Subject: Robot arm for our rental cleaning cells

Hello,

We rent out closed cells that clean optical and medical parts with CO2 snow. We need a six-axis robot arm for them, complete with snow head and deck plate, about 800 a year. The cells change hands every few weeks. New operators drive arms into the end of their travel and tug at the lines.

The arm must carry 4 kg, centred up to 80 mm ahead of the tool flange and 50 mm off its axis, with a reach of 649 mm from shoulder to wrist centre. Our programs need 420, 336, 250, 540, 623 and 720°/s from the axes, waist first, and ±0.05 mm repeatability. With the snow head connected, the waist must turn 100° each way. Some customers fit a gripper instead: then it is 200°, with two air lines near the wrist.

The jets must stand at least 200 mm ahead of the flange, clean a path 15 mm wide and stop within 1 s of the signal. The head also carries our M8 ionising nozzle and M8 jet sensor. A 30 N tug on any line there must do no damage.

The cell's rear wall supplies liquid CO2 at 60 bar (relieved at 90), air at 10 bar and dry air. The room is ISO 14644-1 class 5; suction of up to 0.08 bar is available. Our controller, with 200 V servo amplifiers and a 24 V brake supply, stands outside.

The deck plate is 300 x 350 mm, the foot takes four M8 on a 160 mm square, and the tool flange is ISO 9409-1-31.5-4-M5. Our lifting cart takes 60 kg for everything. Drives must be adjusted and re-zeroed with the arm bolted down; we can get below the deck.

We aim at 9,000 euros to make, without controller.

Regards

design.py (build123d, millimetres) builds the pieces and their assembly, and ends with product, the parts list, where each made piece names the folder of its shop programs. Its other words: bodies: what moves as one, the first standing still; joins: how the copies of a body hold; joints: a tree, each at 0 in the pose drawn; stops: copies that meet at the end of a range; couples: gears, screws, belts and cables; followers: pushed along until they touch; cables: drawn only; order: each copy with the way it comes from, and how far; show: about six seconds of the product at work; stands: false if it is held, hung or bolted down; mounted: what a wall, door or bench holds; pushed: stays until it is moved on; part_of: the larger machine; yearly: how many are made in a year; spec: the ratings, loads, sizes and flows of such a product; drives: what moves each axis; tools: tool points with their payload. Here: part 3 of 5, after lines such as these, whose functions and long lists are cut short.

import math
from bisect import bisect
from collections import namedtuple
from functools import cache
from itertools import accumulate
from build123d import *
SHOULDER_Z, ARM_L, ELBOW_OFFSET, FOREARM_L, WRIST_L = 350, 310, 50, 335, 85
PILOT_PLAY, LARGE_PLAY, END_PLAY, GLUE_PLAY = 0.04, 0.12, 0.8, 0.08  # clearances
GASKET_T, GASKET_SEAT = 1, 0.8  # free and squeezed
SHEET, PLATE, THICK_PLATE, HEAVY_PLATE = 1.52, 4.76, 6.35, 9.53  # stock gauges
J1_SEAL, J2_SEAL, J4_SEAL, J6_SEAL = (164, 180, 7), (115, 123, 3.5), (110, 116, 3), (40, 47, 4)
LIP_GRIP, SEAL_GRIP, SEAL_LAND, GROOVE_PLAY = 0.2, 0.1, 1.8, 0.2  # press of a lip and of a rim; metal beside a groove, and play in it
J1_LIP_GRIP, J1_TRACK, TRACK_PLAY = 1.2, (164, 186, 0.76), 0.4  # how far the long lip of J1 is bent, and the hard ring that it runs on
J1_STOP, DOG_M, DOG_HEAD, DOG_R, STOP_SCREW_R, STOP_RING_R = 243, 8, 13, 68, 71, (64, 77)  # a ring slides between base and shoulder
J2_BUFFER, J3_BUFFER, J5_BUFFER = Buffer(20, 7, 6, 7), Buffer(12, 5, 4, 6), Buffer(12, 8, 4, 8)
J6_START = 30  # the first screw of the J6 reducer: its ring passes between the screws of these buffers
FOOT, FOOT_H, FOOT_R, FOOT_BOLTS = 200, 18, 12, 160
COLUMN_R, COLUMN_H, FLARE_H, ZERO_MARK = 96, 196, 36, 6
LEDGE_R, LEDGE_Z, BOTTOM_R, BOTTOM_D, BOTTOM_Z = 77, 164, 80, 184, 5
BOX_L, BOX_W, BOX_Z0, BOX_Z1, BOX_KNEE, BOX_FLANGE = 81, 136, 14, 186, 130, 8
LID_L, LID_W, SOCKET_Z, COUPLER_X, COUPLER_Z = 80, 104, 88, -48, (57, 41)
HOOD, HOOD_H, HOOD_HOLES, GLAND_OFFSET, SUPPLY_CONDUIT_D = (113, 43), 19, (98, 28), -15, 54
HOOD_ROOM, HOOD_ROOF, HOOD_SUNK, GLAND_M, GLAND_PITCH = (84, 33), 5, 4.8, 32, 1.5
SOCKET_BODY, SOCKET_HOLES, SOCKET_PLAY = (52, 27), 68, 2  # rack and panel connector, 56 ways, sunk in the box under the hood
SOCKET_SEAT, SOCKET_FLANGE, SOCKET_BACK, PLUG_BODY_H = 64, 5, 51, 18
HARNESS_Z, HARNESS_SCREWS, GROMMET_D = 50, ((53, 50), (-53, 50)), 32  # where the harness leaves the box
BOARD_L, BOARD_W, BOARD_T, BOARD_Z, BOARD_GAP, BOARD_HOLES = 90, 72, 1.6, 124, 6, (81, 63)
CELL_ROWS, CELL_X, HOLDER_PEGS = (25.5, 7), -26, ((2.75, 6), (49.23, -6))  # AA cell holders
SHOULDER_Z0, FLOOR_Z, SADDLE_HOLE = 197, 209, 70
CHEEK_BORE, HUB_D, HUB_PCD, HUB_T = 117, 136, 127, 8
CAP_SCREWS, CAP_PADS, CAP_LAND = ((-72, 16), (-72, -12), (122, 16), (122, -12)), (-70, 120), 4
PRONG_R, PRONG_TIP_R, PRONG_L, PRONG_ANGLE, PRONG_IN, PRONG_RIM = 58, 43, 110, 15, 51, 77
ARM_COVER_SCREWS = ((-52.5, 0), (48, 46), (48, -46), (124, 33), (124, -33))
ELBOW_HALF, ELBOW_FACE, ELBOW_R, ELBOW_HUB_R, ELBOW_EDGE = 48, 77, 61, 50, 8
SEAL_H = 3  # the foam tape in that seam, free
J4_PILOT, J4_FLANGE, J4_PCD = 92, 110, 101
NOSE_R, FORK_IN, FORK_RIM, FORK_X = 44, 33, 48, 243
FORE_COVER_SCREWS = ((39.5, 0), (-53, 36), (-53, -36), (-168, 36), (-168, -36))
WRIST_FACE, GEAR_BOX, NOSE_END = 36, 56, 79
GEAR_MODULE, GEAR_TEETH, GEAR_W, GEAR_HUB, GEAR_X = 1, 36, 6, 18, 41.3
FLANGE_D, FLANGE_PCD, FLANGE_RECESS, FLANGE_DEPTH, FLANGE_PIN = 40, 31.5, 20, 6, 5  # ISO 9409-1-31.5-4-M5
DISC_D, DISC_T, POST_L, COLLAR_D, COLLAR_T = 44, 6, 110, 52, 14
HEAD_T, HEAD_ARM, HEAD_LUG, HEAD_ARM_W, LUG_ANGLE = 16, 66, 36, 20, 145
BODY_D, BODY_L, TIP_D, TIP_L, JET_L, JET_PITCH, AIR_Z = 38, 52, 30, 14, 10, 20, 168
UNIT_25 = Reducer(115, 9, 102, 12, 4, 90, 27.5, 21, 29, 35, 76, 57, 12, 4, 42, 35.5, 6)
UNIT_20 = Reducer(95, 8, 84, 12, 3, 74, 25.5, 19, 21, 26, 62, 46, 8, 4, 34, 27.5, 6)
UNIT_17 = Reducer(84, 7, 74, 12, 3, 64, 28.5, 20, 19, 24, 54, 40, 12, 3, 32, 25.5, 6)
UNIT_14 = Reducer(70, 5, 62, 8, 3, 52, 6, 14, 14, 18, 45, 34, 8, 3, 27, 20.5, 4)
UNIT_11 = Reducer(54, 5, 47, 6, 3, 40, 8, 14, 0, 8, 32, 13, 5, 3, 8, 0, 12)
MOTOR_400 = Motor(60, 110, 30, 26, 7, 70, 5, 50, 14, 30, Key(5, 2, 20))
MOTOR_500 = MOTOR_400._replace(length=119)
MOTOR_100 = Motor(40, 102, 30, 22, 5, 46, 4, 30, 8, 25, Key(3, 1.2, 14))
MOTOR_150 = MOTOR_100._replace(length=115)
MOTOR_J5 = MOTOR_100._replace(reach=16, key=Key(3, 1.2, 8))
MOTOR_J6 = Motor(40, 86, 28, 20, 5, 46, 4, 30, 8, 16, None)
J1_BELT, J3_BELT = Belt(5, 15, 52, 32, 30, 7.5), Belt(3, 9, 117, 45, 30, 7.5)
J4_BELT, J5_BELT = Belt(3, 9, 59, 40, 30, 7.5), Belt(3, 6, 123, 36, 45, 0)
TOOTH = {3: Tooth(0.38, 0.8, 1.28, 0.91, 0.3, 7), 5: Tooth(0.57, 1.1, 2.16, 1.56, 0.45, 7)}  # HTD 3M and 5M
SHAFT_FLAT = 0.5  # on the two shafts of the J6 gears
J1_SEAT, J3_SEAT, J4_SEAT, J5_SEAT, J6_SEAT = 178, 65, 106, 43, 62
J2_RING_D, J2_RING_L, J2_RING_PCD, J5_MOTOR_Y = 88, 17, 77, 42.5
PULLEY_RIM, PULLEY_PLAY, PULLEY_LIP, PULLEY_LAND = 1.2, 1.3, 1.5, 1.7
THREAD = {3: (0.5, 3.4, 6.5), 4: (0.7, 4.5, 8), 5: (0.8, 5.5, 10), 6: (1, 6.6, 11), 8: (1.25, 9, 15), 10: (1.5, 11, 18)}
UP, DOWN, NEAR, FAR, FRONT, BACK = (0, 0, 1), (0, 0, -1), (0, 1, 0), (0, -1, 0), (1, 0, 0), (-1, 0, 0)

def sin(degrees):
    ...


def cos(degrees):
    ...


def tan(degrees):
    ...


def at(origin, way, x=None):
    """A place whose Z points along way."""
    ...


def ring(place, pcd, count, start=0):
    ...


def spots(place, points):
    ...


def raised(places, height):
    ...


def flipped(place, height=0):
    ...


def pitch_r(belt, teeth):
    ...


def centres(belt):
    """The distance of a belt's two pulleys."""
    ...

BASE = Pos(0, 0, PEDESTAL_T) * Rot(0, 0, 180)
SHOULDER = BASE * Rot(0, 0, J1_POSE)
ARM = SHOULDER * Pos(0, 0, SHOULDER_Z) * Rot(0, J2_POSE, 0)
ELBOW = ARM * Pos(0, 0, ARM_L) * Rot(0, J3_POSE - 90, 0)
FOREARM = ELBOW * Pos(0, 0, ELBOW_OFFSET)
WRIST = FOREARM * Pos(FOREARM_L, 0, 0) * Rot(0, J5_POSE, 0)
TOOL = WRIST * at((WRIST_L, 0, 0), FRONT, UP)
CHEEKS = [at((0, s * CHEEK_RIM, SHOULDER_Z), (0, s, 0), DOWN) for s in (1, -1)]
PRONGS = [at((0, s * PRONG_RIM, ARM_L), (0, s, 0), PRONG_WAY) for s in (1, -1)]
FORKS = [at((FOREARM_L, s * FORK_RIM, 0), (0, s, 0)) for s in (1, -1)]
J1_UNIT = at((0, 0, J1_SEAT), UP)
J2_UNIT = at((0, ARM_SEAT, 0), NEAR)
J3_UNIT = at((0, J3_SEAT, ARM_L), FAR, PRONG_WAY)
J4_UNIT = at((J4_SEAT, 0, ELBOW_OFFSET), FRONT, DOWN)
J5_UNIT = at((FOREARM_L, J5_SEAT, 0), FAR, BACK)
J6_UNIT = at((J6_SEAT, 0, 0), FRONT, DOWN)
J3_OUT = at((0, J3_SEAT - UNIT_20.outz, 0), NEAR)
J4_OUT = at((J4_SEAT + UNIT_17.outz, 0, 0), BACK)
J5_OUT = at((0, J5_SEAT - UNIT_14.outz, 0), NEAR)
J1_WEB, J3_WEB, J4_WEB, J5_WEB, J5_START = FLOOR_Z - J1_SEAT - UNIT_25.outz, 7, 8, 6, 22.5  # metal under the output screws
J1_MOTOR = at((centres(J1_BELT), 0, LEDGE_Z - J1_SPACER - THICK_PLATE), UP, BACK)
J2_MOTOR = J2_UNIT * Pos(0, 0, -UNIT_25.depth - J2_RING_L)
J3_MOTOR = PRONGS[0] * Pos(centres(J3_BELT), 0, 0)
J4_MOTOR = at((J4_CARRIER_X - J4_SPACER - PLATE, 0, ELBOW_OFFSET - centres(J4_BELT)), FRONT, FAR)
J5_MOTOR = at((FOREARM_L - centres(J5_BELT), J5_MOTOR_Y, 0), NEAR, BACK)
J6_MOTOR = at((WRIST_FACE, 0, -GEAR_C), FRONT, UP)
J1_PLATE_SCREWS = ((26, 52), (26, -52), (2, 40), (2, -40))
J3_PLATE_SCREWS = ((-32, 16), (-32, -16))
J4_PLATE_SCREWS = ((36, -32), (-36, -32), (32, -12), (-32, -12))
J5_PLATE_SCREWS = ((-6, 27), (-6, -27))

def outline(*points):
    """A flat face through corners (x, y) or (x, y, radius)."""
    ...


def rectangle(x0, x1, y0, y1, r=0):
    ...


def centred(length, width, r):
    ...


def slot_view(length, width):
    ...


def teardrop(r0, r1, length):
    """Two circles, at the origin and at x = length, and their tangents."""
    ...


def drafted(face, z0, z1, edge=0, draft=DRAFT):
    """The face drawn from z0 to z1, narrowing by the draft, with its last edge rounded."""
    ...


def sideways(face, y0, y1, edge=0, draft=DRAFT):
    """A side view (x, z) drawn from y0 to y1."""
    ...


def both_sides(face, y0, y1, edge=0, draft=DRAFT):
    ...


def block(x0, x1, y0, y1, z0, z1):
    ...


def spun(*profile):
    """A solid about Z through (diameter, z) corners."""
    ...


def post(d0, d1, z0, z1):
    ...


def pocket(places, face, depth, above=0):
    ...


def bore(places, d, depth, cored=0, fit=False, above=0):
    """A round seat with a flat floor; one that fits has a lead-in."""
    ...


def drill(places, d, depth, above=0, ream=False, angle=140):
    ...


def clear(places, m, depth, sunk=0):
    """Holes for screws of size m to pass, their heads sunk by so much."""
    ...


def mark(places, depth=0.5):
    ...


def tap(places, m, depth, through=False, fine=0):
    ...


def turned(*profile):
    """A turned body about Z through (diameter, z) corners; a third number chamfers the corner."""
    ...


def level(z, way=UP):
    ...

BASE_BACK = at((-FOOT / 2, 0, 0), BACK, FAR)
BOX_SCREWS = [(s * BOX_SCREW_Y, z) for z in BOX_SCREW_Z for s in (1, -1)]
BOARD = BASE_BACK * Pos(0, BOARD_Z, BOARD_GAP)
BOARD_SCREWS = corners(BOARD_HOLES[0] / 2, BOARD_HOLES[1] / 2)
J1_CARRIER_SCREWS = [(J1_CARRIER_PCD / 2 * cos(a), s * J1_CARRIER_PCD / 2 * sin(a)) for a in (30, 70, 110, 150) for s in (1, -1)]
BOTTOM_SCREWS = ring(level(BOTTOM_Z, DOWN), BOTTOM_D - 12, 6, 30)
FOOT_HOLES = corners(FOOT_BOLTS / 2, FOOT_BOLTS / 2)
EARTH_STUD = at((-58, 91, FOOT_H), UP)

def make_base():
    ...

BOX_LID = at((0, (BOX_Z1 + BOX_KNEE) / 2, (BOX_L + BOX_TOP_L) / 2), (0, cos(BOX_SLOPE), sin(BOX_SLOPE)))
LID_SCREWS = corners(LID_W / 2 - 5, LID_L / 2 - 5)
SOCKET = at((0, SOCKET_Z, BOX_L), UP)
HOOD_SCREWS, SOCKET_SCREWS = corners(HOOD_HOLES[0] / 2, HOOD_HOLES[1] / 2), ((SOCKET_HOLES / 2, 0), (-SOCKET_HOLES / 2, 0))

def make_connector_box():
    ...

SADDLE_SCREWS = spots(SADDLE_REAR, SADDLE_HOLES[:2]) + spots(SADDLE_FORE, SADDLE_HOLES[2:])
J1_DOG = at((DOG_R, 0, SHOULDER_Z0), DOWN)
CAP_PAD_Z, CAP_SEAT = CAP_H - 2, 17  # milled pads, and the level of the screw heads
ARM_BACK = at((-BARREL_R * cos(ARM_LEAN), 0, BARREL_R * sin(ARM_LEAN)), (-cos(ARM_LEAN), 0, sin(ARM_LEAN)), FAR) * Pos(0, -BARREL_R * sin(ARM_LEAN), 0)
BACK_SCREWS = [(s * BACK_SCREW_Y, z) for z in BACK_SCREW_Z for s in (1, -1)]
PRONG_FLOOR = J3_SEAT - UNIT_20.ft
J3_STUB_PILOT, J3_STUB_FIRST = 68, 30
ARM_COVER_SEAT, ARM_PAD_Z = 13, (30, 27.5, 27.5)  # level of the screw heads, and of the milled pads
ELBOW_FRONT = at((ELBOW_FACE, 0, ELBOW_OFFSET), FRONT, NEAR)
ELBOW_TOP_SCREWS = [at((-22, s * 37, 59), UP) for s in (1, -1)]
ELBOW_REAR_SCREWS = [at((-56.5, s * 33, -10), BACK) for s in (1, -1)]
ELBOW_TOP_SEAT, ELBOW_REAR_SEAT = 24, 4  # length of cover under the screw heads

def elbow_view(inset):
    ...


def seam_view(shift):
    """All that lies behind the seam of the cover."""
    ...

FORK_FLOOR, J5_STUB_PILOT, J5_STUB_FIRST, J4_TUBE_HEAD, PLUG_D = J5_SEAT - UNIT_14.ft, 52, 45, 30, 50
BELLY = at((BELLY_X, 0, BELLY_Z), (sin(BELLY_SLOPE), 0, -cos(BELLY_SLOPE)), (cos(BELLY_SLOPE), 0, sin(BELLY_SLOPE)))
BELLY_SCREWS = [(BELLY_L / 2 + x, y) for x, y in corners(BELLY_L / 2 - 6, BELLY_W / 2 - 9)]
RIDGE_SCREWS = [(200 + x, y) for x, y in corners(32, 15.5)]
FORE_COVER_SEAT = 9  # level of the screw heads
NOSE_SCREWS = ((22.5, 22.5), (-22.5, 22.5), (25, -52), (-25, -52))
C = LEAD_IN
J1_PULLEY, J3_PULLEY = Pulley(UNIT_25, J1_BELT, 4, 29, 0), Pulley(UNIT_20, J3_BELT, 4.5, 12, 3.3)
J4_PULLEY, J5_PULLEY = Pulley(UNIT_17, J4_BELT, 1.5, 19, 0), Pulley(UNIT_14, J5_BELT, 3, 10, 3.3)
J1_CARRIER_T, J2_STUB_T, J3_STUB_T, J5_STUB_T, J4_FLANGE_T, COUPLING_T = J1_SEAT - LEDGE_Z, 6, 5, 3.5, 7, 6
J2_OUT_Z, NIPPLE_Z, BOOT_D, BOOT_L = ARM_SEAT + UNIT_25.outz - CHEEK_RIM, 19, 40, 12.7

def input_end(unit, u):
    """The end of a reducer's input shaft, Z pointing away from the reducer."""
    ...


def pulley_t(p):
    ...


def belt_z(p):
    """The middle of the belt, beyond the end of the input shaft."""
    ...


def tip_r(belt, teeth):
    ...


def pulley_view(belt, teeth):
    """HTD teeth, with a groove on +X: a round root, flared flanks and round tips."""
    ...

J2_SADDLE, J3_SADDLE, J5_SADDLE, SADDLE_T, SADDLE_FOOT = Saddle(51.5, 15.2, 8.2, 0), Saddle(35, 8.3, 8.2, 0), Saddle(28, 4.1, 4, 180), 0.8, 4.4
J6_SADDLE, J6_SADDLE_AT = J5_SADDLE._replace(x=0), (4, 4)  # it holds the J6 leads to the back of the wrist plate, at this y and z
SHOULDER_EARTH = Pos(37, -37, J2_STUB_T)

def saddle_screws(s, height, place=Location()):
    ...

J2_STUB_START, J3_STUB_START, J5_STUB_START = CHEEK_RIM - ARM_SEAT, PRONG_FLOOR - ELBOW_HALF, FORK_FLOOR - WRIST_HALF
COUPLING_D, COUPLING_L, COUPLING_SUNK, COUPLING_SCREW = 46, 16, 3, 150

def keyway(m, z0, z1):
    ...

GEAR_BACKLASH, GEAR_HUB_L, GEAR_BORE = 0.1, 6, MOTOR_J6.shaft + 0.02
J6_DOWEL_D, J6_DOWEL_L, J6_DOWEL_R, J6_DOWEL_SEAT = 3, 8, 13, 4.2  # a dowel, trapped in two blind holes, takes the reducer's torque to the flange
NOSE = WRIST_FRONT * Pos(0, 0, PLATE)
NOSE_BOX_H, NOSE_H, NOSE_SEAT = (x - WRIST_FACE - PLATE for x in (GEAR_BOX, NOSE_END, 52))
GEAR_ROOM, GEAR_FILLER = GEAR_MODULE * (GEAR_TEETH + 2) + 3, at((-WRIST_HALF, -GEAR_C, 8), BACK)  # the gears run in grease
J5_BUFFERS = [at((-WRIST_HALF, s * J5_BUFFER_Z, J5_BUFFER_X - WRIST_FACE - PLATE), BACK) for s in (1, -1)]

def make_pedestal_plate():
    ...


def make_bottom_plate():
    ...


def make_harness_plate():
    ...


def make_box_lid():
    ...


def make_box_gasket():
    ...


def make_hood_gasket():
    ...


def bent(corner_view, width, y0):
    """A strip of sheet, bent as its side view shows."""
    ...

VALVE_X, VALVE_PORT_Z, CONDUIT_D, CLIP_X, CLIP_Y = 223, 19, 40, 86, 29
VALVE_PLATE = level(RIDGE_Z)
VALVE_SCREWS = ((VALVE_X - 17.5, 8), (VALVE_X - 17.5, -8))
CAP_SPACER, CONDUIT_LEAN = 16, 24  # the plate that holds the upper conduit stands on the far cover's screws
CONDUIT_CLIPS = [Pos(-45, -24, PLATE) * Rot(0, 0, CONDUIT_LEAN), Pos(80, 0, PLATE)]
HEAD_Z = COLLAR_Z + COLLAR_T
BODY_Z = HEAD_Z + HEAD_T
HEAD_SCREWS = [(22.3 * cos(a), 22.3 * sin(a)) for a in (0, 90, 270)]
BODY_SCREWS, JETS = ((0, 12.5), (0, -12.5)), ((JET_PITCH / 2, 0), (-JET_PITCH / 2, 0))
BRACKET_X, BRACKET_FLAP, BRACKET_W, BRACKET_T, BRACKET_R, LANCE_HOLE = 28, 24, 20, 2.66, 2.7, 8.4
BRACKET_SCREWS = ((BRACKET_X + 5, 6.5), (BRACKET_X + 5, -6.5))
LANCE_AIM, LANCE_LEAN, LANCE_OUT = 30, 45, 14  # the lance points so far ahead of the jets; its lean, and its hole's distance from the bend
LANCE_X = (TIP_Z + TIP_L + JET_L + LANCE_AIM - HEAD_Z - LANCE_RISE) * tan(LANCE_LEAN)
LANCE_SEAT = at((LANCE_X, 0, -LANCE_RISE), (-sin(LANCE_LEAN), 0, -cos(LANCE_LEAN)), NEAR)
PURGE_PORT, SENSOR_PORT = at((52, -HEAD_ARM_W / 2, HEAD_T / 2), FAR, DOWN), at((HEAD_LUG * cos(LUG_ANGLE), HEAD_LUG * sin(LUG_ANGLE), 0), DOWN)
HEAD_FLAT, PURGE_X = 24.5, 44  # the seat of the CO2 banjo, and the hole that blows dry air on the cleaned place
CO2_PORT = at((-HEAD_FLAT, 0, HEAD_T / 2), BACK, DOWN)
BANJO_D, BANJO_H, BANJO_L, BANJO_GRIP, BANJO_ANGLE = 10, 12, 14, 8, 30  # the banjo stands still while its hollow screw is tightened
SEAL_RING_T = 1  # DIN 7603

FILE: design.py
GALLERY, AIR_PORT = at((HEAD_ARM, 0, HEAD_T / 2), FRONT), at((1.2 - BODY_D / 2, 0, AIR_Z - BODY_Z), BACK, DOWN)
SIDE_PIN_D, SIDE_PIN_L, SIDE_PIN_GRIP = 3, 40, 8  # two pins stand beside the nozzle
SIDE_PINS = ring(level(HEAD_T), 45, 2, LUG_ANGLE)
JET_D, JET_BORE, JET_GRIP, CAPILLARY_D = 6, 3.3, 8, 1.6
RING_BORE, RING_CORD, RING_SEAT = 7, 1.5, 1.15  # O-rings of the air ways
PIN_SLOT_L, PIN_SEAT = 6, 4.5  # a blind radial slot traps the dowel: the spigot centres the disc, and the dowel only clocks it


def make_tool_disc():
    with BuildPart() as disc:
        turned((0, -2.5), (FLANGE_RECESS - 0.03, -2.5, C), (FLANGE_RECESS - 0.03, 0), (DISC_D, 0, 0.3), (DISC_D, DISC_T, C), (0, DISC_T))
        clear(ring(level(0, DOWN), FLANGE_PCD, 4, 45), 5, DISC_T)
        pocket(at((FLANGE_PCD / 2, 0, 0), DOWN), slot_view(PIN_SLOT_L, FLANGE_PIN + PILOT_PLAY), PIN_SEAT)
    return disc.part


def make_head_collar():
    with BuildPart() as collar:
        turned((0, 0), (COLLAR_D, 0, 1.5), (COLLAR_D, COLLAR_T, C), (0, COLLAR_T))
        clear(ring(level(COLLAR_T), FLANGE_PCD, 4, 45), 5, COLLAR_T, sunk=5.5)
        tap(spots(level(COLLAR_T), HEAD_SCREWS), 3, 7)
        mark([Rot(0, 0, a) * at((COLLAR_D / 2, 0, 4), FRONT) for a in range(0, 360, 40)], 1)
    return collar.part


def head_view():
    half = HEAD_ARM_W / 2
    with BuildSketch() as view:
        Circle(COLLAR_D / 2)
        add(rectangle(-COLLAR_D, -HEAD_FLAT, -half, half), mode=Mode.SUBTRACT)
        add(outline((0, -half), (HEAD_ARM, -half, 2), (HEAD_ARM, half, 2), (0, half)))
        add(outline((0, -8), (HEAD_LUG + 8, -8, 8), (HEAD_LUG + 8, 8, 8), (0, 8)).rotate(Axis.Z, LUG_ANGLE))
        fillet([v for v in view.vertices() if HEAD_FLAT < math.hypot(v.X, v.Y) < COLLAR_D / 2 + 0.01], 5)
    return view.sketch.face()


def make_head_block():
    with BuildPart() as head:
        extrude(head_view(), HEAD_T, dir=UP)
        clear(spots(level(HEAD_T), HEAD_SCREWS), 3, HEAD_T)
        drill(spots(level(HEAD_T), JETS), CAPILLARY_D + 0.05, HEAD_T / 2 - 1)
        clear([at((x, y, 0), DOWN) for x, y in BODY_SCREWS], 4, HEAD_T, sunk=4.5)
        tap([at((x, y, 0), DOWN) for x, y in BRACKET_SCREWS], 3, 4.6)
        tap(SENSOR_PORT, 8, HEAD_T, through=True)
        drill(CO2_PORT, 4.2, HEAD_FLAT + JET_PITCH / 2 + 2)  # CO2 way to both capillaries
        tap(CO2_PORT, 5, BANJO_GRIP + 2)
        drill(GALLERY, 8.5, HEAD_ARM - PURGE_X + 2)  # purge air way
        tap(GALLERY, 10, 9, fine=1)
        tap(PURGE_PORT, 5, 6.5, through=True)
        drill(SIDE_PINS, SIDE_PIN_D - 0.02, SIDE_PIN_GRIP + 0.5, ream=True)
        drill(level(HEAD_T) * Pos(PURGE_X, 0, 0), 2, HEAD_T / 2 - 3)
    return head.part


def make_nozzle_body():
    with BuildPart() as body:
        turned((0, 0), (BODY_D, 0, C), (BODY_D, BODY_L, 3), (0, BODY_L))
        drill(spots(level(BODY_L), JETS), JET_D, BODY_L + 1, ream=True)
        tap([at((x, y, 0), DOWN) for x, y in BODY_SCREWS], 4, 10)
        bore(spots(level(0, DOWN), JETS), RING_BORE + 2 * RING_CORD, RING_SEAT)
        bore(AIR_PORT * Pos(0, 0, 1.2), 13, 1.2)
        drill(AIR_PORT, 5, (BODY_D + JET_PITCH) / 2 - 1.2)  # air way to both jets
        tap(AIR_PORT, 6, 5)
    return body.part


def make_nozzle_cap():
    with BuildPart() as cap:
        turned((0, 0), (TIP_D + 2, 0), (TIP_D + 2, TIP_L - 6), (TIP_D, TIP_L, C), (0, TIP_L))
        drill(spots(level(TIP_L), JETS), JET_D + 0.2, TIP_L + 0.5)
    return cap.part


def make_jet():
    shank = JET_D + 0.03
    with BuildPart() as jet:
        turned((JET_BORE, -TIP_L - JET_GRIP), (shank, -TIP_L - JET_GRIP, 0.4), (shank, 0), (8, 0), (8, 3), (5, JET_L), (JET_BORE, JET_L))
    return jet.part


def make_lance_bracket():
    """Its foot runs out past the head's arm, and its end is bent forward to lean the lance inward."""
    x, r, t, lean = LANCE_X - LANCE_OUT * cos(LANCE_LEAN), BRACKET_R, BRACKET_T, LANCE_LEAN
    end = (x + BRACKET_FLAP * cos(lean), -BRACKET_FLAP * sin(lean))
    with BuildPart() as bracket:
        add(bent(outline((BRACKET_X, 0), (x, 0, r), end, (end[0] + t * sin(lean), end[1] + t * cos(lean)), (x + t * tan(lean / 2), t, r + t),
                         (BRACKET_X, t)), BRACKET_W, -BRACKET_W / 2))
        add([post(THREAD[3][1], THREAD[3][1], -1, 3).translate((u, v, 0)) for u, v in BRACKET_SCREWS], mode=Mode.SUBTRACT)
        add(post(LANCE_HOLE, LANCE_HOLE, -3, 1).moved(LANCE_SEAT), mode=Mode.SUBTRACT)
    return bracket.part

def make_battery_board():
    with BuildPart() as board:
        with BuildSketch():
            Rectangle(BOARD_L, BOARD_W)
            with Locations(*BOARD_SCREWS):
                Circle(1.6, mode=Mode.SUBTRACT)
            with Locations(*[(CELL_X + x, row + y) for row in CELL_ROWS for x, y in HOLDER_PEGS]):
                Circle(1.3, mode=Mode.SUBTRACT)
        extrude(amount=BOARD_T)
    return board.part


# ================================================================ Bought parts
def hexagon(across, z0, z1):
    return drafted(outline(*((across / math.sqrt(3) * cos(a), across / math.sqrt(3) * sin(a)) for a in range(0, 360, 60))), z0, z1, draft=0)


def rod(d, z0, z1):
    return post(d, d, z0, z1)


def sleeve(d, inner, z0, z1):
    return spun((inner, z0), (d, z0), (d, z1), (inner, z1))


def built(*bodies, less=()):
    with BuildPart() as part:
        add(list(bodies))
        if less:
            add(list(less), mode=Mode.SUBTRACT)
    return part.part


CAPTIVE_WASHER = {4: (9, 0.8), 5: (10, 1)}  # outside and thickness of the washers that bridge the slots of the motor plates


@cache
def make_screw(standard, m, length):
    if standard == "ISO10644":  # a cap screw that bears on the work through its captive washer
        outside, thickness = CAPTIVE_WASHER[m]
        return built(Pos(0, 0, thickness) * make_screw("ISO4762", m, length), sleeve(outside, m, 0, thickness))
    tip = [(0, -length), (m * 0.77, -length), (m, 0.12 * m - length), (m, 0)]
    if standard == "ISO4026":
        return built(spun(*tip, (0, 0)), less=[hexagon(m / 2, -0.4 * length, 0)])
    if standard == "ISO10642":
        return built(spun(*tip[:3], (m, -0.62 * m), (2.24 * m, 0), (0, 0)), less=[hexagon(2, -0.44 * m, 0)])
    if standard == "ISO7380":
        return built(spun(*tip, (1.9 * m, 0), (1.9 * m, 0.08 * m), (1.35 * m, 0.42 * m, m), (0.77 * m, 0.55 * m), (0, 0.55 * m)),
                     less=[hexagon({3: 2, 4: 2.5, 5: 3}[m], 0.2 * m, m)])
    head, key = {3: (5.5, 2.5), 4: (7, 3), 5: (8.5, 4), 8: (13, 6)}[m]
    return built(spun(*tip, (head, 0), (head, 0.9 * m), (head - 0.18 * m, m), (0, m)), less=[hexagon(key, 0.45 * m, m)])


THREAD_DEPTH = 7.5  # tapped holes of the reducers


def make_reducer_housing(u, for_motor=False):
    top = u.outz - 3
    with BuildPart() as housing:
        add(spun((u.shaft + 0.9, -u.depth), (u.body - 1.6, -u.depth), (u.body, 0.8 - u.depth), (u.body, 0), (u.od - 1, 0), (u.od, 0.5), (u.od, u.ft), (u.body, u.ft),
                 (u.body, top - 0.8), (u.body - 1.6, top), (u.outd + 0.9, top), (u.outd + 0.9, 2), (u.shaft + 0.9, 2)))
        with Locations((0, 0, u.ft)), PolarLocations(u.pcd / 2, u.n):
            Hole(THREAD[u.m][1] / 2, u.ft)
        if for_motor:  # its input cover has a pilot and four threads
            add([rod(62, -u.depth, 2 - u.depth), *(rod(4, 0, THREAD_DEPTH).moved(p) for p in ring(level(-u.depth), J2_RING_PCD, 4))], mode=Mode.SUBTRACT)
        elif u.bore:  # or a grease nipple, on the side away from the belt
            add(spun((0, 0), (6, 0), (6, 2.5), (3, 3.5), (4.5, 5.5), (3, 7), (0, 7)).moved(at((4 - u.body / 2, 0, -u.depth), DOWN)))
    return housing.part


def make_reducer_output(u):
    with BuildPart() as output:
        add(spun((0, 2.3), (u.outd, 2.3), (u.outd, u.outz - 0.5), (u.outd - 1, u.outz), (0, u.outz)))
        with Locations((0, 0, u.outz)):
            with PolarLocations(u.opcd / 2, u.on):
                Hole(u.om / 2, THREAD_DEPTH)
            Hole(u.shaft / 2 + 0.45, u.outz) if u.bore else Hole(3, 3)
        if u is UNIT_11:
            with Locations((-J6_DOWEL_R, 0, u.outz)):
                Hole(J6_DOWEL_D / 2, J6_DOWEL_SEAT)
    return output.part


def make_reducer_input(u, closed=False):
    low = -u.depth - u.stub
    if not u.bore:
        return built(rod(u.shaft, low, 1.8), less=[block(u.shaft / 2 - SHAFT_FLAT, 9, -9, 9, low, -u.depth - 1)])
    body = spun((u.bore, low), (u.ind, low), (u.ind, -u.depth - 0.4), (u.shaft, -u.depth - 0.4), (u.shaft, u.outz - 0.5), (u.bore, u.outz - 0.5))
    return built(body, *[rod(u.bore, u.outz - 3, u.outz - 0.5)] * closed, less=[rod(3, 0, input_thread(u)).moved(p) for p in ring(level(low), u.ipcd, 6)])


def input_thread(u):
    return u.stub - 0.4


def motor_section(m):
    """Square, with a groove down each corner for the screws."""
    reach, half = m.pcd / 2, m.m * 0.9 + 0.3
    grooves = [outline((reach - half, -half, half), (m.w, -half), (m.w, half), (reach - half, half, half)).rotate(Axis.Z, a) for a in (45, 135, 225, 315)]
    return (rectangle(-m.w / 2, m.w / 2, -m.w / 2, m.w / 2) - grooves).face()


def make_motor_case(m):
    end = m.brake + m.encoder - m.length
    return built(drafted(rectangle(-m.w / 2, m.w / 2, -m.w / 2, m.w / 2, m.w / 10), -m.flange, 0, draft=0), drafted(motor_section(m), end, -m.flange, draft=0),
                 rod(m.spigot, 0, m.w / 20 + 0.3),
                 less=[rod(m.shaft + 0.1, end, 5), *(rod(THREAD[m.m][1], -m.flange, 0).moved(p) for p in ring(Location(), m.pcd, 4, 45))])


def make_motor_brake(m):
    z = m.encoder - m.length
    return built(drafted(motor_section(m), z, z + m.brake, draft=0), less=[rod(m.shaft + 0.1, z, z + m.brake)])


PLUG_H, PLUG_W, PLUG_L, PLUG_Y = 6, 7, 13, 4.2


def make_motor_encoder(m):
    """The encoder's cap, with the keyed power and encoder plugs on its side."""
    z = -m.length
    plugs = [block(m.w / 2 - 6, m.w / 2 + PLUG_H, y - PLUG_W / 2, y + PLUG_W / 2, z + 3, z + 3 + PLUG_L) for y in (PLUG_Y, -PLUG_Y)]
    return built(spun((0, z), (0.92 * m.w, z, 2), (0.92 * m.w, z + m.encoder), (0, z + m.encoder)), *plugs, less=[rod(m.shaft + 0.1, z + 8, z + m.encoder)])


def make_motor_shaft(m):
    shaft, r = rod(m.shaft, 8.5 - m.length, m.reach), m.shaft / 2
    if m.key:
        return built(shaft, block(r + m.key.out - m.key.w, r + m.key.out, -m.key.w / 2, m.key.w / 2, m.reach - 2 - m.key.length, m.reach - 2))
    return built(shaft, less=[block(r - SHAFT_FLAT, r + 1, -r, r, 3.5, m.reach)])


PulleyScrew = namedtuple("PulleyScrew", "m length r z")


def pulley_screw(belt, m):
    """The set screw that bears on the key: in the hub, or among the teeth of a pulley that has none."""
    if belt.hub:
        return PulleyScrew(4, 5, 15 if m.shaft > 10 else 10, belt.hub / 2)
    return PulleyScrew(3, 12, tip_r(belt, belt.driver), PULLEY_RIM + (belt.width + PULLEY_PLAY) / 2)


def make_motor_pulley(belt, m):
    tips, face, screw = 2 * tip_r(belt, belt.driver), belt.width + PULLEY_PLAY, pulley_screw(belt, m)
    z0, rim = belt.hub + PULLEY_RIM, tips + 2 * PULLEY_LIP
    hub = [(2 * screw.r, 0), (2 * screw.r, belt.hub)] if belt.hub else []
    with BuildPart() as pulley:
        add(spun((m.shaft, 0), *hub, (rim, belt.hub), (rim, z0), (m.shaft, z0)))
        extrude(pulley_view(belt, belt.driver).translate((0, 0, z0)) - Face(Wire.make_circle(m.shaft / 2, Plane.XY.offset(z0))), face, dir=UP)
        add(sleeve(rim, m.shaft, z0 + face, z0 + face + PULLEY_RIM))
        add([rod(screw.m, 0, rim).moved(at((0, 0, screw.z), FRONT)), keyway(m, 0, 40)], mode=Mode.SUBTRACT)
    return pulley.part


def belt_point(belt, s, h):
    """The point s along the loop, clockwise from the top of the reducer's pulley, and h outside the pitch line."""
    r1, r2, c = pitch_r(belt, belt.driven), pitch_r(belt, belt.driver), centres(belt)
    a = math.asin((r1 - r2) / c)
    run, wrap = c * math.cos(a), r2 * (math.pi - 2 * a)
    if s < run:
        return (r1 + h) * math.sin(a) + s * math.cos(a), (r1 + h) * math.cos(a) - s * math.sin(a)
    if s < run + wrap:
        t = math.pi / 2 - a - (s - run) / r2
        return c + (r2 + h) * math.cos(t), (r2 + h) * math.sin(t)
    if s < 2 * run + wrap:
        s -= run + wrap
        return c + (r2 + h) * math.sin(a) - s * math.cos(a), -(r2 + h) * math.cos(a) - s * math.sin(a)
    t = a - math.pi / 2 - (s - 2 * run - wrap) / r1
    return (r1 + h) * math.cos(t), (r1 + h) * math.sin(t)


def make_belt(belt):
    tooth, c = TOOTH[belt.pitch], centres(belt)
    half = [(0.12 * belt.pitch, -tooth.land - 0.86 * tooth.depth), (0.26 * belt.pitch, -tooth.land - 0.5 * tooth.depth), (0.3 * belt.pitch, 0.03 - tooth.land)]
    inside = [belt_point(belt, (k + 0.5) * belt.pitch + u, h) for k in range(belt.teeth) for u, h in [(-u, h) for u, h in half[::-1]] + half]
    back = teardrop(pitch_r(belt, belt.driven) + tooth.back, pitch_r(belt, belt.driver) + tooth.back, c)
    with BuildPart() as loop:
        extrude(Face(back.outer_wire(), [Wire.make_polygon(inside)]), belt.width / 2, both=True)
    return loop.part


def belt_stage(unit, p, motor):
    """Places of the belt, the reducer's pulley and the motor's pulley, with the teeth in the grooves."""
    belt, end, c = p.belt, input_end(unit, p.unit), centres(p.belt)
    middle = end * Pos(0, 0, belt_z(p))
    x, y = belt_point(belt, (belt.teeth - 0.5) * belt.pitch, 0)
    big = math.degrees(math.atan2(y, x)) % (360 / belt.driven)
    x, y = belt_point(belt, (math.ceil(c / belt.pitch) + 1.5) * belt.pitch, 0)
    small = math.degrees(math.atan2(y, x - c)) % (360 / belt.driver)
    hub = middle * Pos(c, 0, 0) * Rot(0, 0, small)
    if (motor.inverse() * hub * Pos(0, 0, 1)).position.Z < (motor.inverse() * hub).position.Z:
        hub = flipped(hub)
    hub *= Pos(0, 0, -belt.hub - PULLEY_RIM - (belt.width + PULLEY_PLAY) / 2)
    return Stage(middle, end * Rot(0, 0, big), unit * Rot(0, 0, -big), hub, hub * Pos(0, 0, -(motor.inverse() * hub).position.Z))


Stage = namedtuple("Stage", "belt pulley input motor_pulley shaft")


def make_bearing_inner(size):
    d, outer, width = size
    return built(sleeve(d + 0.28 * (outer - d), d, 0, width))


def make_bearing_outer(size):
    """The outer ring, with the cage and the seals that it carries."""
    d, outer, width = size
    lip, land = d + 0.28 * (outer - d) + 0.1, outer - 0.28 * (outer - d)
    return built(spun((lip, 0.5), (land, 0.5), (land, 0), (outer, 0), (outer, width), (land, width), (land, width - 0.5), (lip, width - 0.5)))


def make_spacer(m, length):
    return built(sleeve(2 * m, m + 0.3, 0, length))


def make_standoff(m, across, length):
    return built(hexagon(across, 0, length), rod(m, length, length + 1.6 * m), less=[rod(m, 0, 2 * m)])


def make_tool_post():
    return built(hexagon(10, 0, POST_L), rod(5, -DISC_T - 7, 0), less=[rod(5, POST_L - 10, POST_L)])


def make_grease_nipple():
    return built(rod(6, -5.5, 0), hexagon(9, 0, 4), spun((0, 4), (5, 4), (4.6, 7), (6.5, 9.5, 2), (4, 12), (0, 12)), less=[rod(2, -5.5, 8)])


def make_buffer(b):
    return built(spun((0, 0), (b.d, 0), (b.d - b.high / 4, b.high, b.high / 6), (0, b.high)), rod(b.m, -b.stud, 0))


def make_lip_seal(size):
    inner, d, width = size
    return built(spun((inner + 1, 0), (d + 2 * SEAL_GRIP, 0), (d + 2 * SEAL_GRIP, width), (d - 2, width), (d - 2, 1), (inner + 2.6, 1), (inner + 1.2, width - 0.4),
                      (inner - 2 * LIP_GRIP, width - 0.9)))


def make_face_seal():
    """Its long lip leans outward, and the track under the shoulder bends it down."""
    inner, d, width = J1_SEAL
    top = width + SHOULDER_Z0 - COLUMN_H + J1_LIP_GRIP
    return built(spun((inner, 0), (d + 2 * SEAL_GRIP, 0), (d + 2 * SEAL_GRIP, 3), (inner + 3.2, 3), (d - 4, top - 0.8), (d - 5.6, top), (inner, 3.4)))


def make_blind_grommet(d, wall):
    """Its lips take up the scatter of a cored hole."""
    return built(spun((0, 1.5), (d + 5, 1.5), (d + 5, 0), (d + 0.3, 0), (d + 0.3, -wall), (d + 2.5, -wall), (d - 1, -wall - 2.5), (d - 5, -wall - 2.5),
                      (d - 5, -0.5), (0, -0.5)))


def make_harness_grommet():
    d, top = GROMMET_D, SHEET
    return built(spun((d - 8, -2), (d + 5, -2), (d + 5, 0), (d, 0), (d, top), (d + 5, top), (d + 5, top + 2), (d - 8, top + 2)))


def make_saddle(s):
    hoop = outline((-s.half - SADDLE_T, 0), (s.half + SADDLE_T, 0), (s.half + SADDLE_T, s.high + SADDLE_T, 2), (-s.half - SADDLE_T, s.high + SADDLE_T, 2))
    room = outline((-s.half, -1), (s.half, -1), (s.half, s.high, 1.2), (-s.half, s.high, 1.2))
    reach = s.half + SADDLE_FOOT + 3.2
    strap, way_ = (sideways(view, -half, half, draft=0).rotate(Axis.Z, 90) for view, half in ((hoop, 3.5), (room, 4)))
    return built(strap, block(-3.5, 3.5, -reach, reach, 0, SADDLE_T), less=[way_, *(rod(3.4, 0, 2).moved(p) for p in saddle_screws(s._replace(x=0), 0))])


def make_elbow_seal():
    """Foam tape on the elbow's edge; the cover squeezes it by a good quarter."""
    wall = both_sides(elbow_view(0.8), 0, ELBOW_HALF - 0.3, edge=ELBOW_EDGE - 0.8) - both_sides(elbow_view(3.8), 0, ELBOW_HALF - 3.3, edge=4.5)
    return built(wall & sideways((seam_view(0) - seam_view(-SEAL_H)).face(), -60, 60, draft=0))


def make_port_plug():
    return built(rod(10, -8, 0), rod(14, 0, 3), less=[hexagon(5, -2, 3)])


def make_machine_connector():
    """The robot's half, behind the window of the box; z = 0 is the face of its flange."""
    (length, width), low = SOCKET_BODY, SOCKET_BACK - SOCKET_SEAT
    return built(drafted(centred(SOCKET_HOLES + 10, width, 4), -SOCKET_FLANGE, 0, draft=0), drafted(centred(length, width, 3), low, 0, draft=0),
                 less=[rod(4, -10, 0), *(rod(3, -SOCKET_FLANGE, 0).translate((x, y, 0)) for x, y in SOCKET_SCREWS)])


def make_machine_plug():
    """The cable's half; the screw in its middle draws it home."""
    return built(drafted(centred(*SOCKET_BODY, 3), 0, PLUG_BODY_H, draft=0), less=[rod(THREAD[4][1], 0, PLUG_BODY_H)])


MACHINE_CABLE_D, GLAND_STUD, GLAND_NECK, GLAND_L, BAND_W, BAND_T = 20, 7, 5.5, 19, 9, 0.8


def make_conduit_gland():
    """It seals on the machine cable; the conduit is pushed over its spigot, up to the collar."""
    spigot, collar = SUPPLY_CONDUIT_D - 7, SUPPLY_CONDUIT_D + 2 * BAND_T
    return built(rod(GLAND_M, -GLAND_STUD, 0), hexagon(41, 0, GLAND_NECK - 1.5), rod(collar, GLAND_NECK - 1.5, GLAND_NECK), rod(spigot, GLAND_NECK, GLAND_L),
                 less=[rod(MACHINE_CABLE_D, -GLAND_STUD, GLAND_L), rod(spigot - 6, GLAND_NECK + 2, GLAND_L)])


def make_conduit_band():
    """A worm drive clip, its screw on top."""
    worm = at((0, SUPPLY_CONDUIT_D / 2 + BAND_W / 2, BAND_W / 2), FRONT)
    return built(sleeve(SUPPLY_CONDUIT_D + 2 * BAND_T, SUPPLY_CONDUIT_D, 0, BAND_W), rod(BAND_W - 0.6, -7, 7).moved(worm), hexagon(7, -12, -7).moved(worm))


def make_straight_fitting(m, across, length, stud=6):
    return built(rod(m, -stud, 0), hexagon(across, 0, 0.35 * length), rod(0.8 * across, 0, 0.6 * length), hexagon(across * 0.9, 0.6 * length, length),
                 less=[rod(0.45 * m, -m, length)])


def make_seal_ring(m, d):
    return built(sleeve(d, m + 0.2, 0, SEAL_RING_T))


BANJO_OUTLET = at((0, 0, BANJO_H / 2), FRONT)
HOLLOW_SCREW_L = BANJO_H + 2 * SEAL_RING_T + BANJO_GRIP


def make_banjo():
    """The eye has a groove inside, which the hollow screw's cross hole opens into; the tube leaves along +X."""
    return built(rod(BANJO_D, 0, BANJO_H), rod(7, 0, BANJO_L - 6).moved(BANJO_OUTLET), hexagon(8, BANJO_L - 6, BANJO_L).moved(BANJO_OUTLET),
                 less=[rod(5.1, 0, BANJO_H), rod(7.5, BANJO_H / 2 - 2, BANJO_H / 2 + 2), rod(2.5, 0, BANJO_L).moved(BANJO_OUTLET)])


def make_hollow_screw():
    cross = -SEAL_RING_T - BANJO_H / 2
    return built(rod(5, -HOLLOW_SCREW_L, 0), rod(9, 0, 1), hexagon(8, 1, 4.5),
                 less=[rod(2, -HOLLOW_SCREW_L, cross + 1.5), rod(1.6, -3, 3).moved(at((0, 0, cross), FRONT))])


def make_pin(d, length, chamfer):
    return built(spun((0, 0), (d - 2 * chamfer, 0), (d, chamfer), (d, length - chamfer), (d - 2 * chamfer, length), (0, length)))


def make_elbow_fitting(m, d, reach, outlet):
    """The stud points to -Z; the tube leaves along +X, at the height reach."""
    turn = at((0, 0, reach), FRONT)
    return built(rod(m, -4.5, 0), hexagon(d - 3, 0, 3), spun((0, 3), (d, 3), (d, reach + d / 2, 2), (0, reach + d / 2)), rod(d - 2, 0, outlet - 2).moved(turn),
                 rod(d - 1, outlet - 2, outlet).moved(turn), less=[rod(m / 2, -5, reach + 1), rod(m / 2, 0, outlet).moved(turn)])


BARB_H, BARB_L = 5, 9


def make_barb_elbow():
    turn = at((0, 0, BARB_H), FRONT)
    return built(rod(5, -3.5, 0), hexagon(7, 0, 2.5), spun((0, 2.5), (6.6, 2.5), (6.6, 8, 1), (0, 8)),
                 spun((0, 0), (2.6, 0), (2.6, BARB_L - 3), (3.4, BARB_L - 3), (2.4, BARB_L), (0, BARB_L)).moved(turn),
                 less=[rod(2.5, -4, BARB_H + 1), rod(1.8, 0, BARB_L).moved(turn)])


VALVE_L, VALVE_W, VALVE_H, COIL_H, GLAND_X = 46, 23, 36, 39, 44
FITTING_L, FITTING_STUD = 24, 8


def make_valve_body():
    port = at((0, 0, VALVE_PORT_Z), FRONT)
    ways = [*(rod(10, s * 15, s * VALVE_L / 2).moved(port) for s in (1, -1)), rod(4, -16, 16).moved(port)]
    screw_holes = [rod(3.4, 0, VALVE_H).translate((x - VALVE_X, y, 0)) for x, y in VALVE_SCREWS]
    return built(block(-VALVE_L / 2, VALVE_L / 2, -VALVE_W / 2, VALVE_W / 2, 0, VALVE_H), less=ways + screw_holes)


def make_valve_coil():
    top = VALVE_H + COIL_H
    return built(drafted(rectangle(-14, 22, -16, 16, 6), VALVE_H, top, edge=3, draft=0), hexagon(14, top, top + 5).translate((3, 0, 0)),
                 drafted(rectangle(21, GLAND_X + 11, -13, 13, 3), top - 29, top - 3, edge=2, draft=0), hexagon(15, top - 3, top + 9).translate((GLAND_X, 0, 0)))


CLIP_T = 1.2


def make_conduit_clip():
    hoop = sleeve(CONDUIT_D + 2 * CLIP_T, CONDUIT_D, -6, 6).moved(at((0, 0, CONDUIT_D / 2 + CLIP_T), FRONT))
    return built(hoop, block(-6, 6, 1, CLIP_Y + 6, 0, CLIP_T), less=[rod(4.5, 0, 2).translate((0, CLIP_Y, 0))])


def make_nut(m, across, height):
    return built(hexagon(across, 0, height), less=[rod(m, 0, height)])


def make_jet_sensor():
    return built(rod(8, -HEAD_T, 0), hexagon(12, 0, 5), rod(8, 5, 18), rod(13, 18, 44), rod(6, 44, 58))


def make_lance():
    return built(rod(8, -9, 14), rod(11, 14, 52))


def make_lance_tip():
    return built(spun((0, 52), (8, 52), (8, 58), (9, 58), (9, 74), (5, 78), (0, 78)))


TIE_D = 12.4


def make_cable_tie():
    return built(sleeve(TIE_D + 2.2, TIE_D, -1.8, 1.8), block(TIE_D / 2 + 0.5, TIE_D / 2 + 6, -2.5, 2.5, -3, 3))


Terminal = namedtuple("Terminal", "d start end")  # its sleeve, from the middle of the ring
YELLOW_TERMINAL, RED_TERMINAL = Terminal(6, 8, 24), Terminal(4.3, 7, 17)


def make_ring_terminal(t):
    return built(rod(8, 0, 0.8), block(-t.start - 1, 0, -t.d / 3, t.d / 3, 0, 0.8), rod(t.d, t.start, t.end).moved(at((0, 0, t.d / 2), BACK)),
                 less=[rod(4.3, 0, 1)])


# ================================================================ Where everything stands
LINKS = {"base": BASE, "shoulder": SHOULDER, "upper arm": ARM, "elbow": ELBOW, "forearm": FOREARM, "wrist": WRIST, "flange": TOOL}
U1, U2, U3, U4, U5, U6 = BASE * J1_UNIT, ARM * J2_UNIT, ARM * J3_UNIT, ELBOW * J4_UNIT, FOREARM * J5_UNIT, WRIST * J6_UNIT
M1, M2, M3, M4, M5, M6 = BASE * J1_MOTOR, ARM * J2_MOTOR, ARM * J3_MOTOR, ELBOW * J4_MOTOR, FOREARM * J5_MOTOR, WRIST * J6_MOTOR
S1, S3, S4, S5 = belt_stage(U1, J1_PULLEY, M1), belt_stage(U3, J3_PULLEY, M3), belt_stage(U4, J4_PULLEY, M4), belt_stage(U5, J5_PULLEY, M5)
CAPS, ARM_COVERS, FORE_COVERS = [SHOULDER * p for p in CHEEKS], [ARM * p for p in PRONGS], [FOREARM * p for p in FORKS]
J2_OUTPUT = CAPS[0] * Pos(0, 0, J2_OUT_Z - UNIT_25.outz)
J3_OUTPUT, J5_OUTPUT = flipped(ELBOW * J3_OUT, UNIT_20.outz), flipped(WRIST * J5_OUT * Rot(0, 0, J5_START), UNIT_14.outz)
J1_OUTPUT, J6_OUTPUT = SHOULDER * J1_UNIT, TOOL * Pos(0, 0, J6_SEAT - WRIST_L)
J3_STUB, J5_STUB = ARM_COVERS[1] * Pos(0, 0, PRONG_FLOOR - PRONG_RIM), FORE_COVERS[1] * Pos(0, 0, FORK_FLOOR - FORK_RIM)
J2_RACE, J3_RACE, J5_RACE = flipped(CAPS[1], -J2_STUB_START), flipped(J3_STUB, -J3_STUB_START), flipped(J5_STUB, -J5_STUB_START)
J6_GEARS = [WRIST * at((GEAR_X, 0, 0), FRONT, DOWN), M6 * Pos(0, 0, GEAR_X - WRIST_FACE) * Rot(0, 0, 180 / GEAR_TEETH)]
BOX = BASE * BASE_BACK
CONNECTOR, HOOD_FACE = BOX * Pos(0, SOCKET_Z, SOCKET_SEAT), BOX * SOCKET * Pos(0, 0, GASKET_SEAT + HOOD_H)
GLAND = HOOD_FACE * Pos(GLAND_OFFSET, 0, 0)
HEAD, NOZZLE = TOOL * Pos(0, 0, HEAD_Z), TOOL * Pos(0, 0, BODY_Z)
BRACKET = flipped(HEAD)
LANCE = BRACKET * LANCE_SEAT
VALVE_DECK = FOREARM * VALVE_PLATE * Pos(0, 0, PLATE)
VALVE = VALVE_DECK * Pos(VALVE_X, 0, 0)
VALVE_PORTS = [VALVE * at((s * VALVE_L / 2, 0, VALVE_PORT_Z), (s, 0, 0)) for s in (-1, 1)]
VALVE_FITTINGS = raised(VALVE_PORTS, SEAL_RING_T)
AIR_ELBOW, PURGE_ELBOW = NOZZLE * AIR_PORT * Rot(0, 0, -25), HEAD * PURGE_PORT
CO2_ELBOW = HEAD * CO2_PORT * Rot(0, 0, BANJO_ANGLE) * Pos(0, 0, SEAL_RING_T)
CONDUIT_PLATE = CAPS[1] * Pos(0, 0, CAP_SEAT + CAP_SPACER)
CLIPS = [VALVE_DECK * Pos(CLIP_X, 0, 0), *(CONDUIT_PLATE * clip for clip in CONDUIT_CLIPS)]
J5_STOPS = [WRIST * NOSE * p for p in J5_BUFFERS]
EARTHS = [BASE * EARTH_STUD, CAPS[1] * SHOULDER_EARTH * Rot(0, 0, 255)]  # the foot's, masked from paint, and the shoulder's, which has no motor to earth it
SADDLES = [(CAPS[1], J2_SADDLE, J2_STUB_T), (J3_STUB, J3_SADDLE, J3_STUB_T), (J5_STUB, J5_SADDLE, J5_STUB_T)]
J6_CLAMP = WRIST * at((WRIST_FACE, *J6_SADDLE_AT), BACK, UP)
ANCHORS = spots(BASE * level(FOOT_H), FOOT_HOLES)
# The head's hoses stand out to the near side in a loop, from which J5 and J6 draw. Each tie's place, and how the bundle dips and swings out there
TIE_SPOTS = (((328, 57, 67), 44, 47), ((348, 94, 35), 68, 34), ((363, 119, -40), 80, -10))
TIES = [FOREARM * Pos(spot) * Rot(0, dip, swing) * at((0, 0, 0), FRONT) for spot, dip, swing in TIE_SPOTS]
CAP, BUTTON, GRUB, SUNK, WASHERED = "ISO4762", "ISO7380", "ISO4026", "ISO10642", "ISO10644"


def motor_screws(motor, m):
    return ring(flipped(motor, -m.flange), m.pcd, 4, 45)


def pulley_screws(stage, p):
    return ring(stage.pulley * Pos(0, 0, pulley_t(p) - p.sunk), p.unit.ipcd, 6)


def set_screw(body, stage, belt, m):
    screw = pulley_screw(belt, m)
    return GRUB, screw.m, screw.length, body, [stage.motor_pulley * at((m.shaft / 2 + m.key.out + screw.length, 0, screw.z), FRONT)]


def gear_screw(body, gear):
    return GRUB, 3, 5, body, [gear * at((MOTOR_J6.shaft / 2 - SHAFT_FLAT + 5, 0, GEAR_HUB_L / 2), FRONT)]


def cover_screws(covers, points, seat):
    return [p for cover in covers for p in spots(cover * Pos(0, 0, seat), points)]


def on_saddle(place, saddle, height):
    return saddle_screws(saddle, height + SADDLE_T, place)


def on(link, places, height=0):
    return [link * p for p in raised(places, height)]


# Screws: standard, thread, length, body, places. All go in with medium thread locker. Those inside are class 12.9
SCREWS = {
    "Anchor screw": (CAP, 8, 30, "base", raised(ANCHORS, 1.6)),
    "Earth screw": (BUTTON, 4, 8, "base", raised(EARTHS[:1], 0.8)),
    "Harness plate screw": (BUTTON, 3, 6, "base", raised(spots(BOX, HARNESS_SCREWS), SHEET)),
    "Bottom screw": (BUTTON, 4, 8, "base", on(BASE, BOTTOM_SCREWS, SHEET)),
    "Box screw": (CAP, 4, 16, "base", raised(spots(BOX, BOX_SCREWS), BOX_FLANGE)),
    "Lid screw": (BUTTON, 3, 6, "base", raised(spots(BOX * BOX_LID, LID_SCREWS), SHEET)),
    "Connector screw": (CAP, 3, 22, "base", spots(BOX * SOCKET, SOCKET_SCREWS)),
    "Plug screw": (CAP, 4, 25, "base", raised([CONNECTOR], PLUG_BODY_H)),
    "Hood screw": (CAP, 4, 20, "base", raised(spots(HOOD_FACE, HOOD_SCREWS), -HOOD_SUNK)),
    "Board screw": (CAP, 3, 12, "base", raised(spots(BASE * BOARD, BOARD_SCREWS), BOARD_T)),
    "J1 carrier screw": (CAP, 5, 22, "base", spots(U1, J1_CARRIER_SCREWS)),
    "J1 flange screw": (CAP, 4, 16, "base", ring(U1 * Pos(0, 0, UNIT_25.ft), UNIT_25.pcd, UNIT_25.n)),
    "J1 plate screw": (WASHERED, 5, 14, "base", spots(flipped(M1), J1_PLATE_SCREWS)),
    "J1 motor screw": (CAP, 5, 12, "base", motor_screws(M1, MOTOR_400)),
    "J1 pulley screw": (CAP, 3, 18, "J1 input", pulley_screws(S1, J1_PULLEY)),
    "J1 set screw": set_screw("J1 rotor", S1, J1_BELT, MOTOR_400),
    "J1 stop screw": (CAP, DOG_M, 12, "base", [U1 * Pos(STOP_SCREW_R, 0, 0)]),
    "J1 ring screw": (CAP, DOG_M, 8, "stop ring", [U1 * Pos(-DOG_R, 0, HEAVY_PLATE)]),
    "J1 dog screw": (CAP, DOG_M, 10, "shoulder", [SHOULDER * J1_DOG]),
    "J1 output screw": (CAP, 4, 16, "shoulder", ring(SHOULDER * level(FLOOR_Z), UNIT_25.opcd, UNIT_25.on)),
    "Saddle screw": (BUTTON, 3, 6, "shoulder", on(SHOULDER, SADDLE_SCREWS, SHEET)),
    "J2 hub screw": (CAP, 4, 16, "shoulder", ring(CAPS[0] * Pos(0, 0, HUB_T), HUB_PCD, 8, 22.5)),
    "J2 output screw": (CAP, 4, 25, "shoulder", ring(CAPS[0] * Pos(0, 0, HUB_T), UNIT_25.opcd, UNIT_25.on)),
    "J2 stub screw": (CAP, 4, 14, "shoulder", ring(CAPS[1] * Pos(0, 0, J2_STUB_T), HUB_PCD, 8, 22.5)),
    "J2 saddle screw": (CAP, 3, 6, "shoulder", on_saddle(*SADDLES[0])),
    "Shoulder earth screw": (BUTTON, 4, 8, "shoulder", raised(EARTHS[1:], 0.8)),
    "Shoulder cover screw": (CAP, 3, 25, "shoulder", cover_screws(CAPS[:1], CAP_SCREWS, CAP_SEAT)),
    "Conduit plate screw": (CAP, 3, 45, "shoulder", cover_screws([CONDUIT_PLATE], CAP_SCREWS, PLATE)),

    "Rear clip screw": (CAP, 4, 6, "shoulder", [clip * Pos(0, CLIP_Y, CLIP_T) for clip in CLIPS[1:]]),
    "J2 flange screw": (CAP, 4, 16, "upper arm", ring(U2 * Pos(0, 0, UNIT_25.ft), UNIT_25.pcd, UNIT_25.n)),
    "J2 ring screw": (CAP, 4, 22, "upper arm", ring(flipped(M2), J2_RING_PCD, 4)),
    "J2 motor screw": (CAP, 5, 16, "upper arm", motor_screws(M2, MOTOR_500)),
    "J2 coupling screw": (CAP, 3, 8, "J2 input", ring(input_end(U2, UNIT_25) * Pos(0, 0, COUPLING_T - COUPLING_SUNK), UNIT_25.ipcd, 6)),
    "J2 set screw": (GRUB, 3, 10, "J2 input", [input_end(U2, UNIT_25) * Rot(0, 0, COUPLING_SCREW) * at((MOTOR_500.shaft / 2 + 10, 0, COUPLING_T / 2), FRONT)]),
    "Back screw": (BUTTON, 3, 6, "upper arm", raised(spots(ARM * ARM_BACK, BACK_SCREWS), SHEET)),
    "Arm cover screw": (CAP, 3, 20, "upper arm", cover_screws(ARM_COVERS, ARM_COVER_SCREWS, ARM_COVER_SEAT)),
    "J3 flange screw": (CAP, 3, 14, "upper arm", ring(flipped(U3), UNIT_20.pcd, UNIT_20.n)),
    "J3 stub screw": (CAP, 3, 10, "upper arm", ring(J3_STUB * Pos(0, 0, J3_STUB_T), UNIT_20.pcd, 6, J3_STUB_FIRST)),
    "J3 saddle screw": (CAP, 3, 5, "upper arm", on_saddle(*SADDLES[1])),
    "J3 plate screw": (WASHERED, 4, 12, "upper arm", raised(spots(M3, J3_PLATE_SCREWS), PLATE)),
    "J3 motor screw": (CAP, 4, 10, "upper arm", motor_screws(M3, MOTOR_150)),
    "J3 pulley screw": (CAP, 3, 8, "J3 input", pulley_screws(S3, J3_PULLEY)),
    "J3 set screw": set_screw("J3 rotor", S3, J3_BELT, MOTOR_150),
    "J3 output screw": (CAP, 4, 12, "elbow", ring(flipped(ELBOW * J3_OUT, -J3_WEB), UNIT_20.opcd, UNIT_20.on)),
    "Elbow top screw": (CAP, 3, 30, "elbow", on(ELBOW, ELBOW_TOP_SCREWS, ELBOW_TOP_SEAT)),
    "Elbow rear screw": (CAP, 3, 10, "elbow", on(ELBOW, ELBOW_REAR_SCREWS, ELBOW_REAR_SEAT)),
    "J4 carrier screw": (CAP, 4, 14, "elbow", ring(ELBOW * ELBOW_FRONT * Pos(0, 0, J4_FLANGE_T), J4_PCD, 6)),
    "J4 flange screw": (CAP, 3, 14, "elbow", ring(U4 * Pos(0, 0, UNIT_17.ft), UNIT_17.pcd, UNIT_17.n)),
    "J4 plate screw": (WASHERED, 4, 12, "elbow", [flipped(p) for p in spots(M4, J4_PLATE_SCREWS)]),
    "J4 motor screw": (CAP, 4, 10, "elbow", motor_screws(M4, MOTOR_100)),
    "J4 pulley screw": (CAP, 3, 14, "J4 input", pulley_screws(S4, J4_PULLEY)),
    "J4 set screw": set_screw("J4 rotor", S4, J4_BELT, MOTOR_100),
    "J4 output screw": (CAP, 3, 14, "forearm", ring(flipped(FOREARM * J4_OUT, -J4_WEB), UNIT_17.opcd, UNIT_17.on)),
    "Belly screw": (BUTTON, 3, 6, "forearm", raised(spots(FOREARM * BELLY, BELLY_SCREWS), SHEET)),
    "Forearm cover screw": (CAP, 3, 14, "forearm", cover_screws(FORE_COVERS, FORE_COVER_SCREWS, FORE_COVER_SEAT)),
    "Valve plate screw": (BUTTON, 4, 10, "forearm", spots(VALVE_DECK, RIDGE_SCREWS)),
    "Valve screw": (CAP, 3, 40, "forearm", raised(spots(VALVE_DECK, VALVE_SCREWS), VALVE_H)),
    "Clip screw": (CAP, 4, 6, "forearm", [CLIPS[0] * Pos(0, CLIP_Y, CLIP_T)]),
    "J5 flange screw": (CAP, 3, 10, "forearm", ring(flipped(U5), UNIT_14.pcd, UNIT_14.n)),
    "J5 stub screw": (CAP, 3, 8, "forearm", ring(J5_STUB * Pos(0, 0, J5_STUB_T), UNIT_14.pcd, 4, J5_STUB_FIRST)),
    "J5 saddle screw": (CAP, 3, 4, "forearm", on_saddle(*SADDLES[2])),
    "J5 plate screw": (WASHERED, 4, 12, "forearm", raised(spots(M5, J5_PLATE_SCREWS), PLATE)),
    "J5 motor screw": (CAP, 4, 10, "forearm", motor_screws(M5, MOTOR_J5)),
    "J5 pulley screw": (CAP, 3, 6, "J5 input", pulley_screws(S5, J5_PULLEY)),
    "J5 set screw": set_screw("J5 rotor", S5, J5_BELT, MOTOR_J5),
    "J5 output screw": (CAP, 3, 12, "wrist", ring(flipped(WRIST * J5_OUT, -J5_WEB), UNIT_14.opcd, UNIT_14.on, J5_START)),
    "Nose screw": (CAP, 3, 25, "wrist", raised(spots(WRIST * NOSE, NOSE_SCREWS), NOSE_SEAT)),
    "J6 flange screw": (CAP, 3, 10, "wrist", ring(flipped(U6), UNIT_11.pcd, UNIT_11.n, J6_START)),
    "J6 motor screw": (CAP, 4, 10, "wrist", motor_screws(M6, MOTOR_J6)),
    "J6 saddle screw": (CAP, 3, 5, "wrist", on_saddle(J6_CLAMP, J6_SADDLE, 0)),
    "J6 input set screw": gear_screw("J6 input", J6_GEARS[0]),
    "J6 motor set screw": gear_screw("J6 rotor", J6_GEARS[1]),
    "Grease screw": (GRUB, 6, 8, "wrist", [WRIST * NOSE * GEAR_FILLER]),
    "Wrist buffer screw": (CAP, J5_BUFFER.m, J5_BUFFER.high + J5_BUFFER.stud, "wrist", raised(J5_STOPS, J5_BUFFER.high)),
    "J6 output screw": (SUNK, 3, 8, "flange", ring(TOOL * Pos(0, 0, -FLANGE_DEPTH), UNIT_11.opcd, UNIT_11.on)),
    "Collar screw": (CAP, 5, 16, "flange", ring(HEAD * Pos(0, 0, -5.5), FLANGE_PCD, 4, 45)),
    "Head screw": (CAP, 3, 22, "flange", spots(NOZZLE, HEAD_SCREWS)),
    "Nozzle screw": (CAP, 4, 20, "flange", spots(BRACKET * Pos(0, 0, -4.5), BODY_SCREWS)),
    "Bracket screw": (CAP, 3, 6, "flange", raised(spots(BRACKET, BRACKET_SCREWS), BRACKET_T)),
}


def screws(name):
    standard, m, length, _, places = SCREWS[name]
    return [place * make_screw(standard, m, length) for place in places]


def copies(piece, places):
    return [place * piece for place in places]


if __name__ == "__main__":
    assembly = Compound(children=[
        make_pedestal_plate(),  # Pedestal plate-1
        BASE * make_base(),  # Base-1
        *screws("Anchor screw"),  # Anchor screw
        *copies(built(sleeve(16, 8.4, 0, 1.6)), ANCHORS),  # Anchor washer
        EARTHS[0] * make_ring_terminal(YELLOW_TERMINAL),  # Earth terminal-1
        *screws("Earth screw"),  # Earth screw
        BASE * level(BOTTOM_Z, DOWN) * make_bottom_plate(),  # Bottom plate-1
        *screws("Bottom screw"),  # Bottom screw
        BOX * make_harness_plate(),  # Harness plate-1
        BOX * Pos(0, HARNESS_Z, 0) * make_harness_grommet(),  # Harness grommet-1
        *screws("Harness plate screw"),  # Harness plate screw
        BOX * make_box_gasket(),  # Box gasket-1
        BOX * make_connector_box(),  # Connector box-1
        *screws("Box screw"),  # Box screw
        BOX * BOX_LID * make_box_lid(),  # Box lid-1
        *screws("Lid screw"),  # Lid screw
        CONNECTOR * make_machine_connector(),  # Machine connector-1
        *screws("Connector screw"),  # Connector screw
        CONNECTOR * make_machine_plug(),  # Machine plug-1
        *screws("Plug screw"),  # Plug screw
        BOX * SOCKET * make_hood_gasket(),  # Hood gasket-1
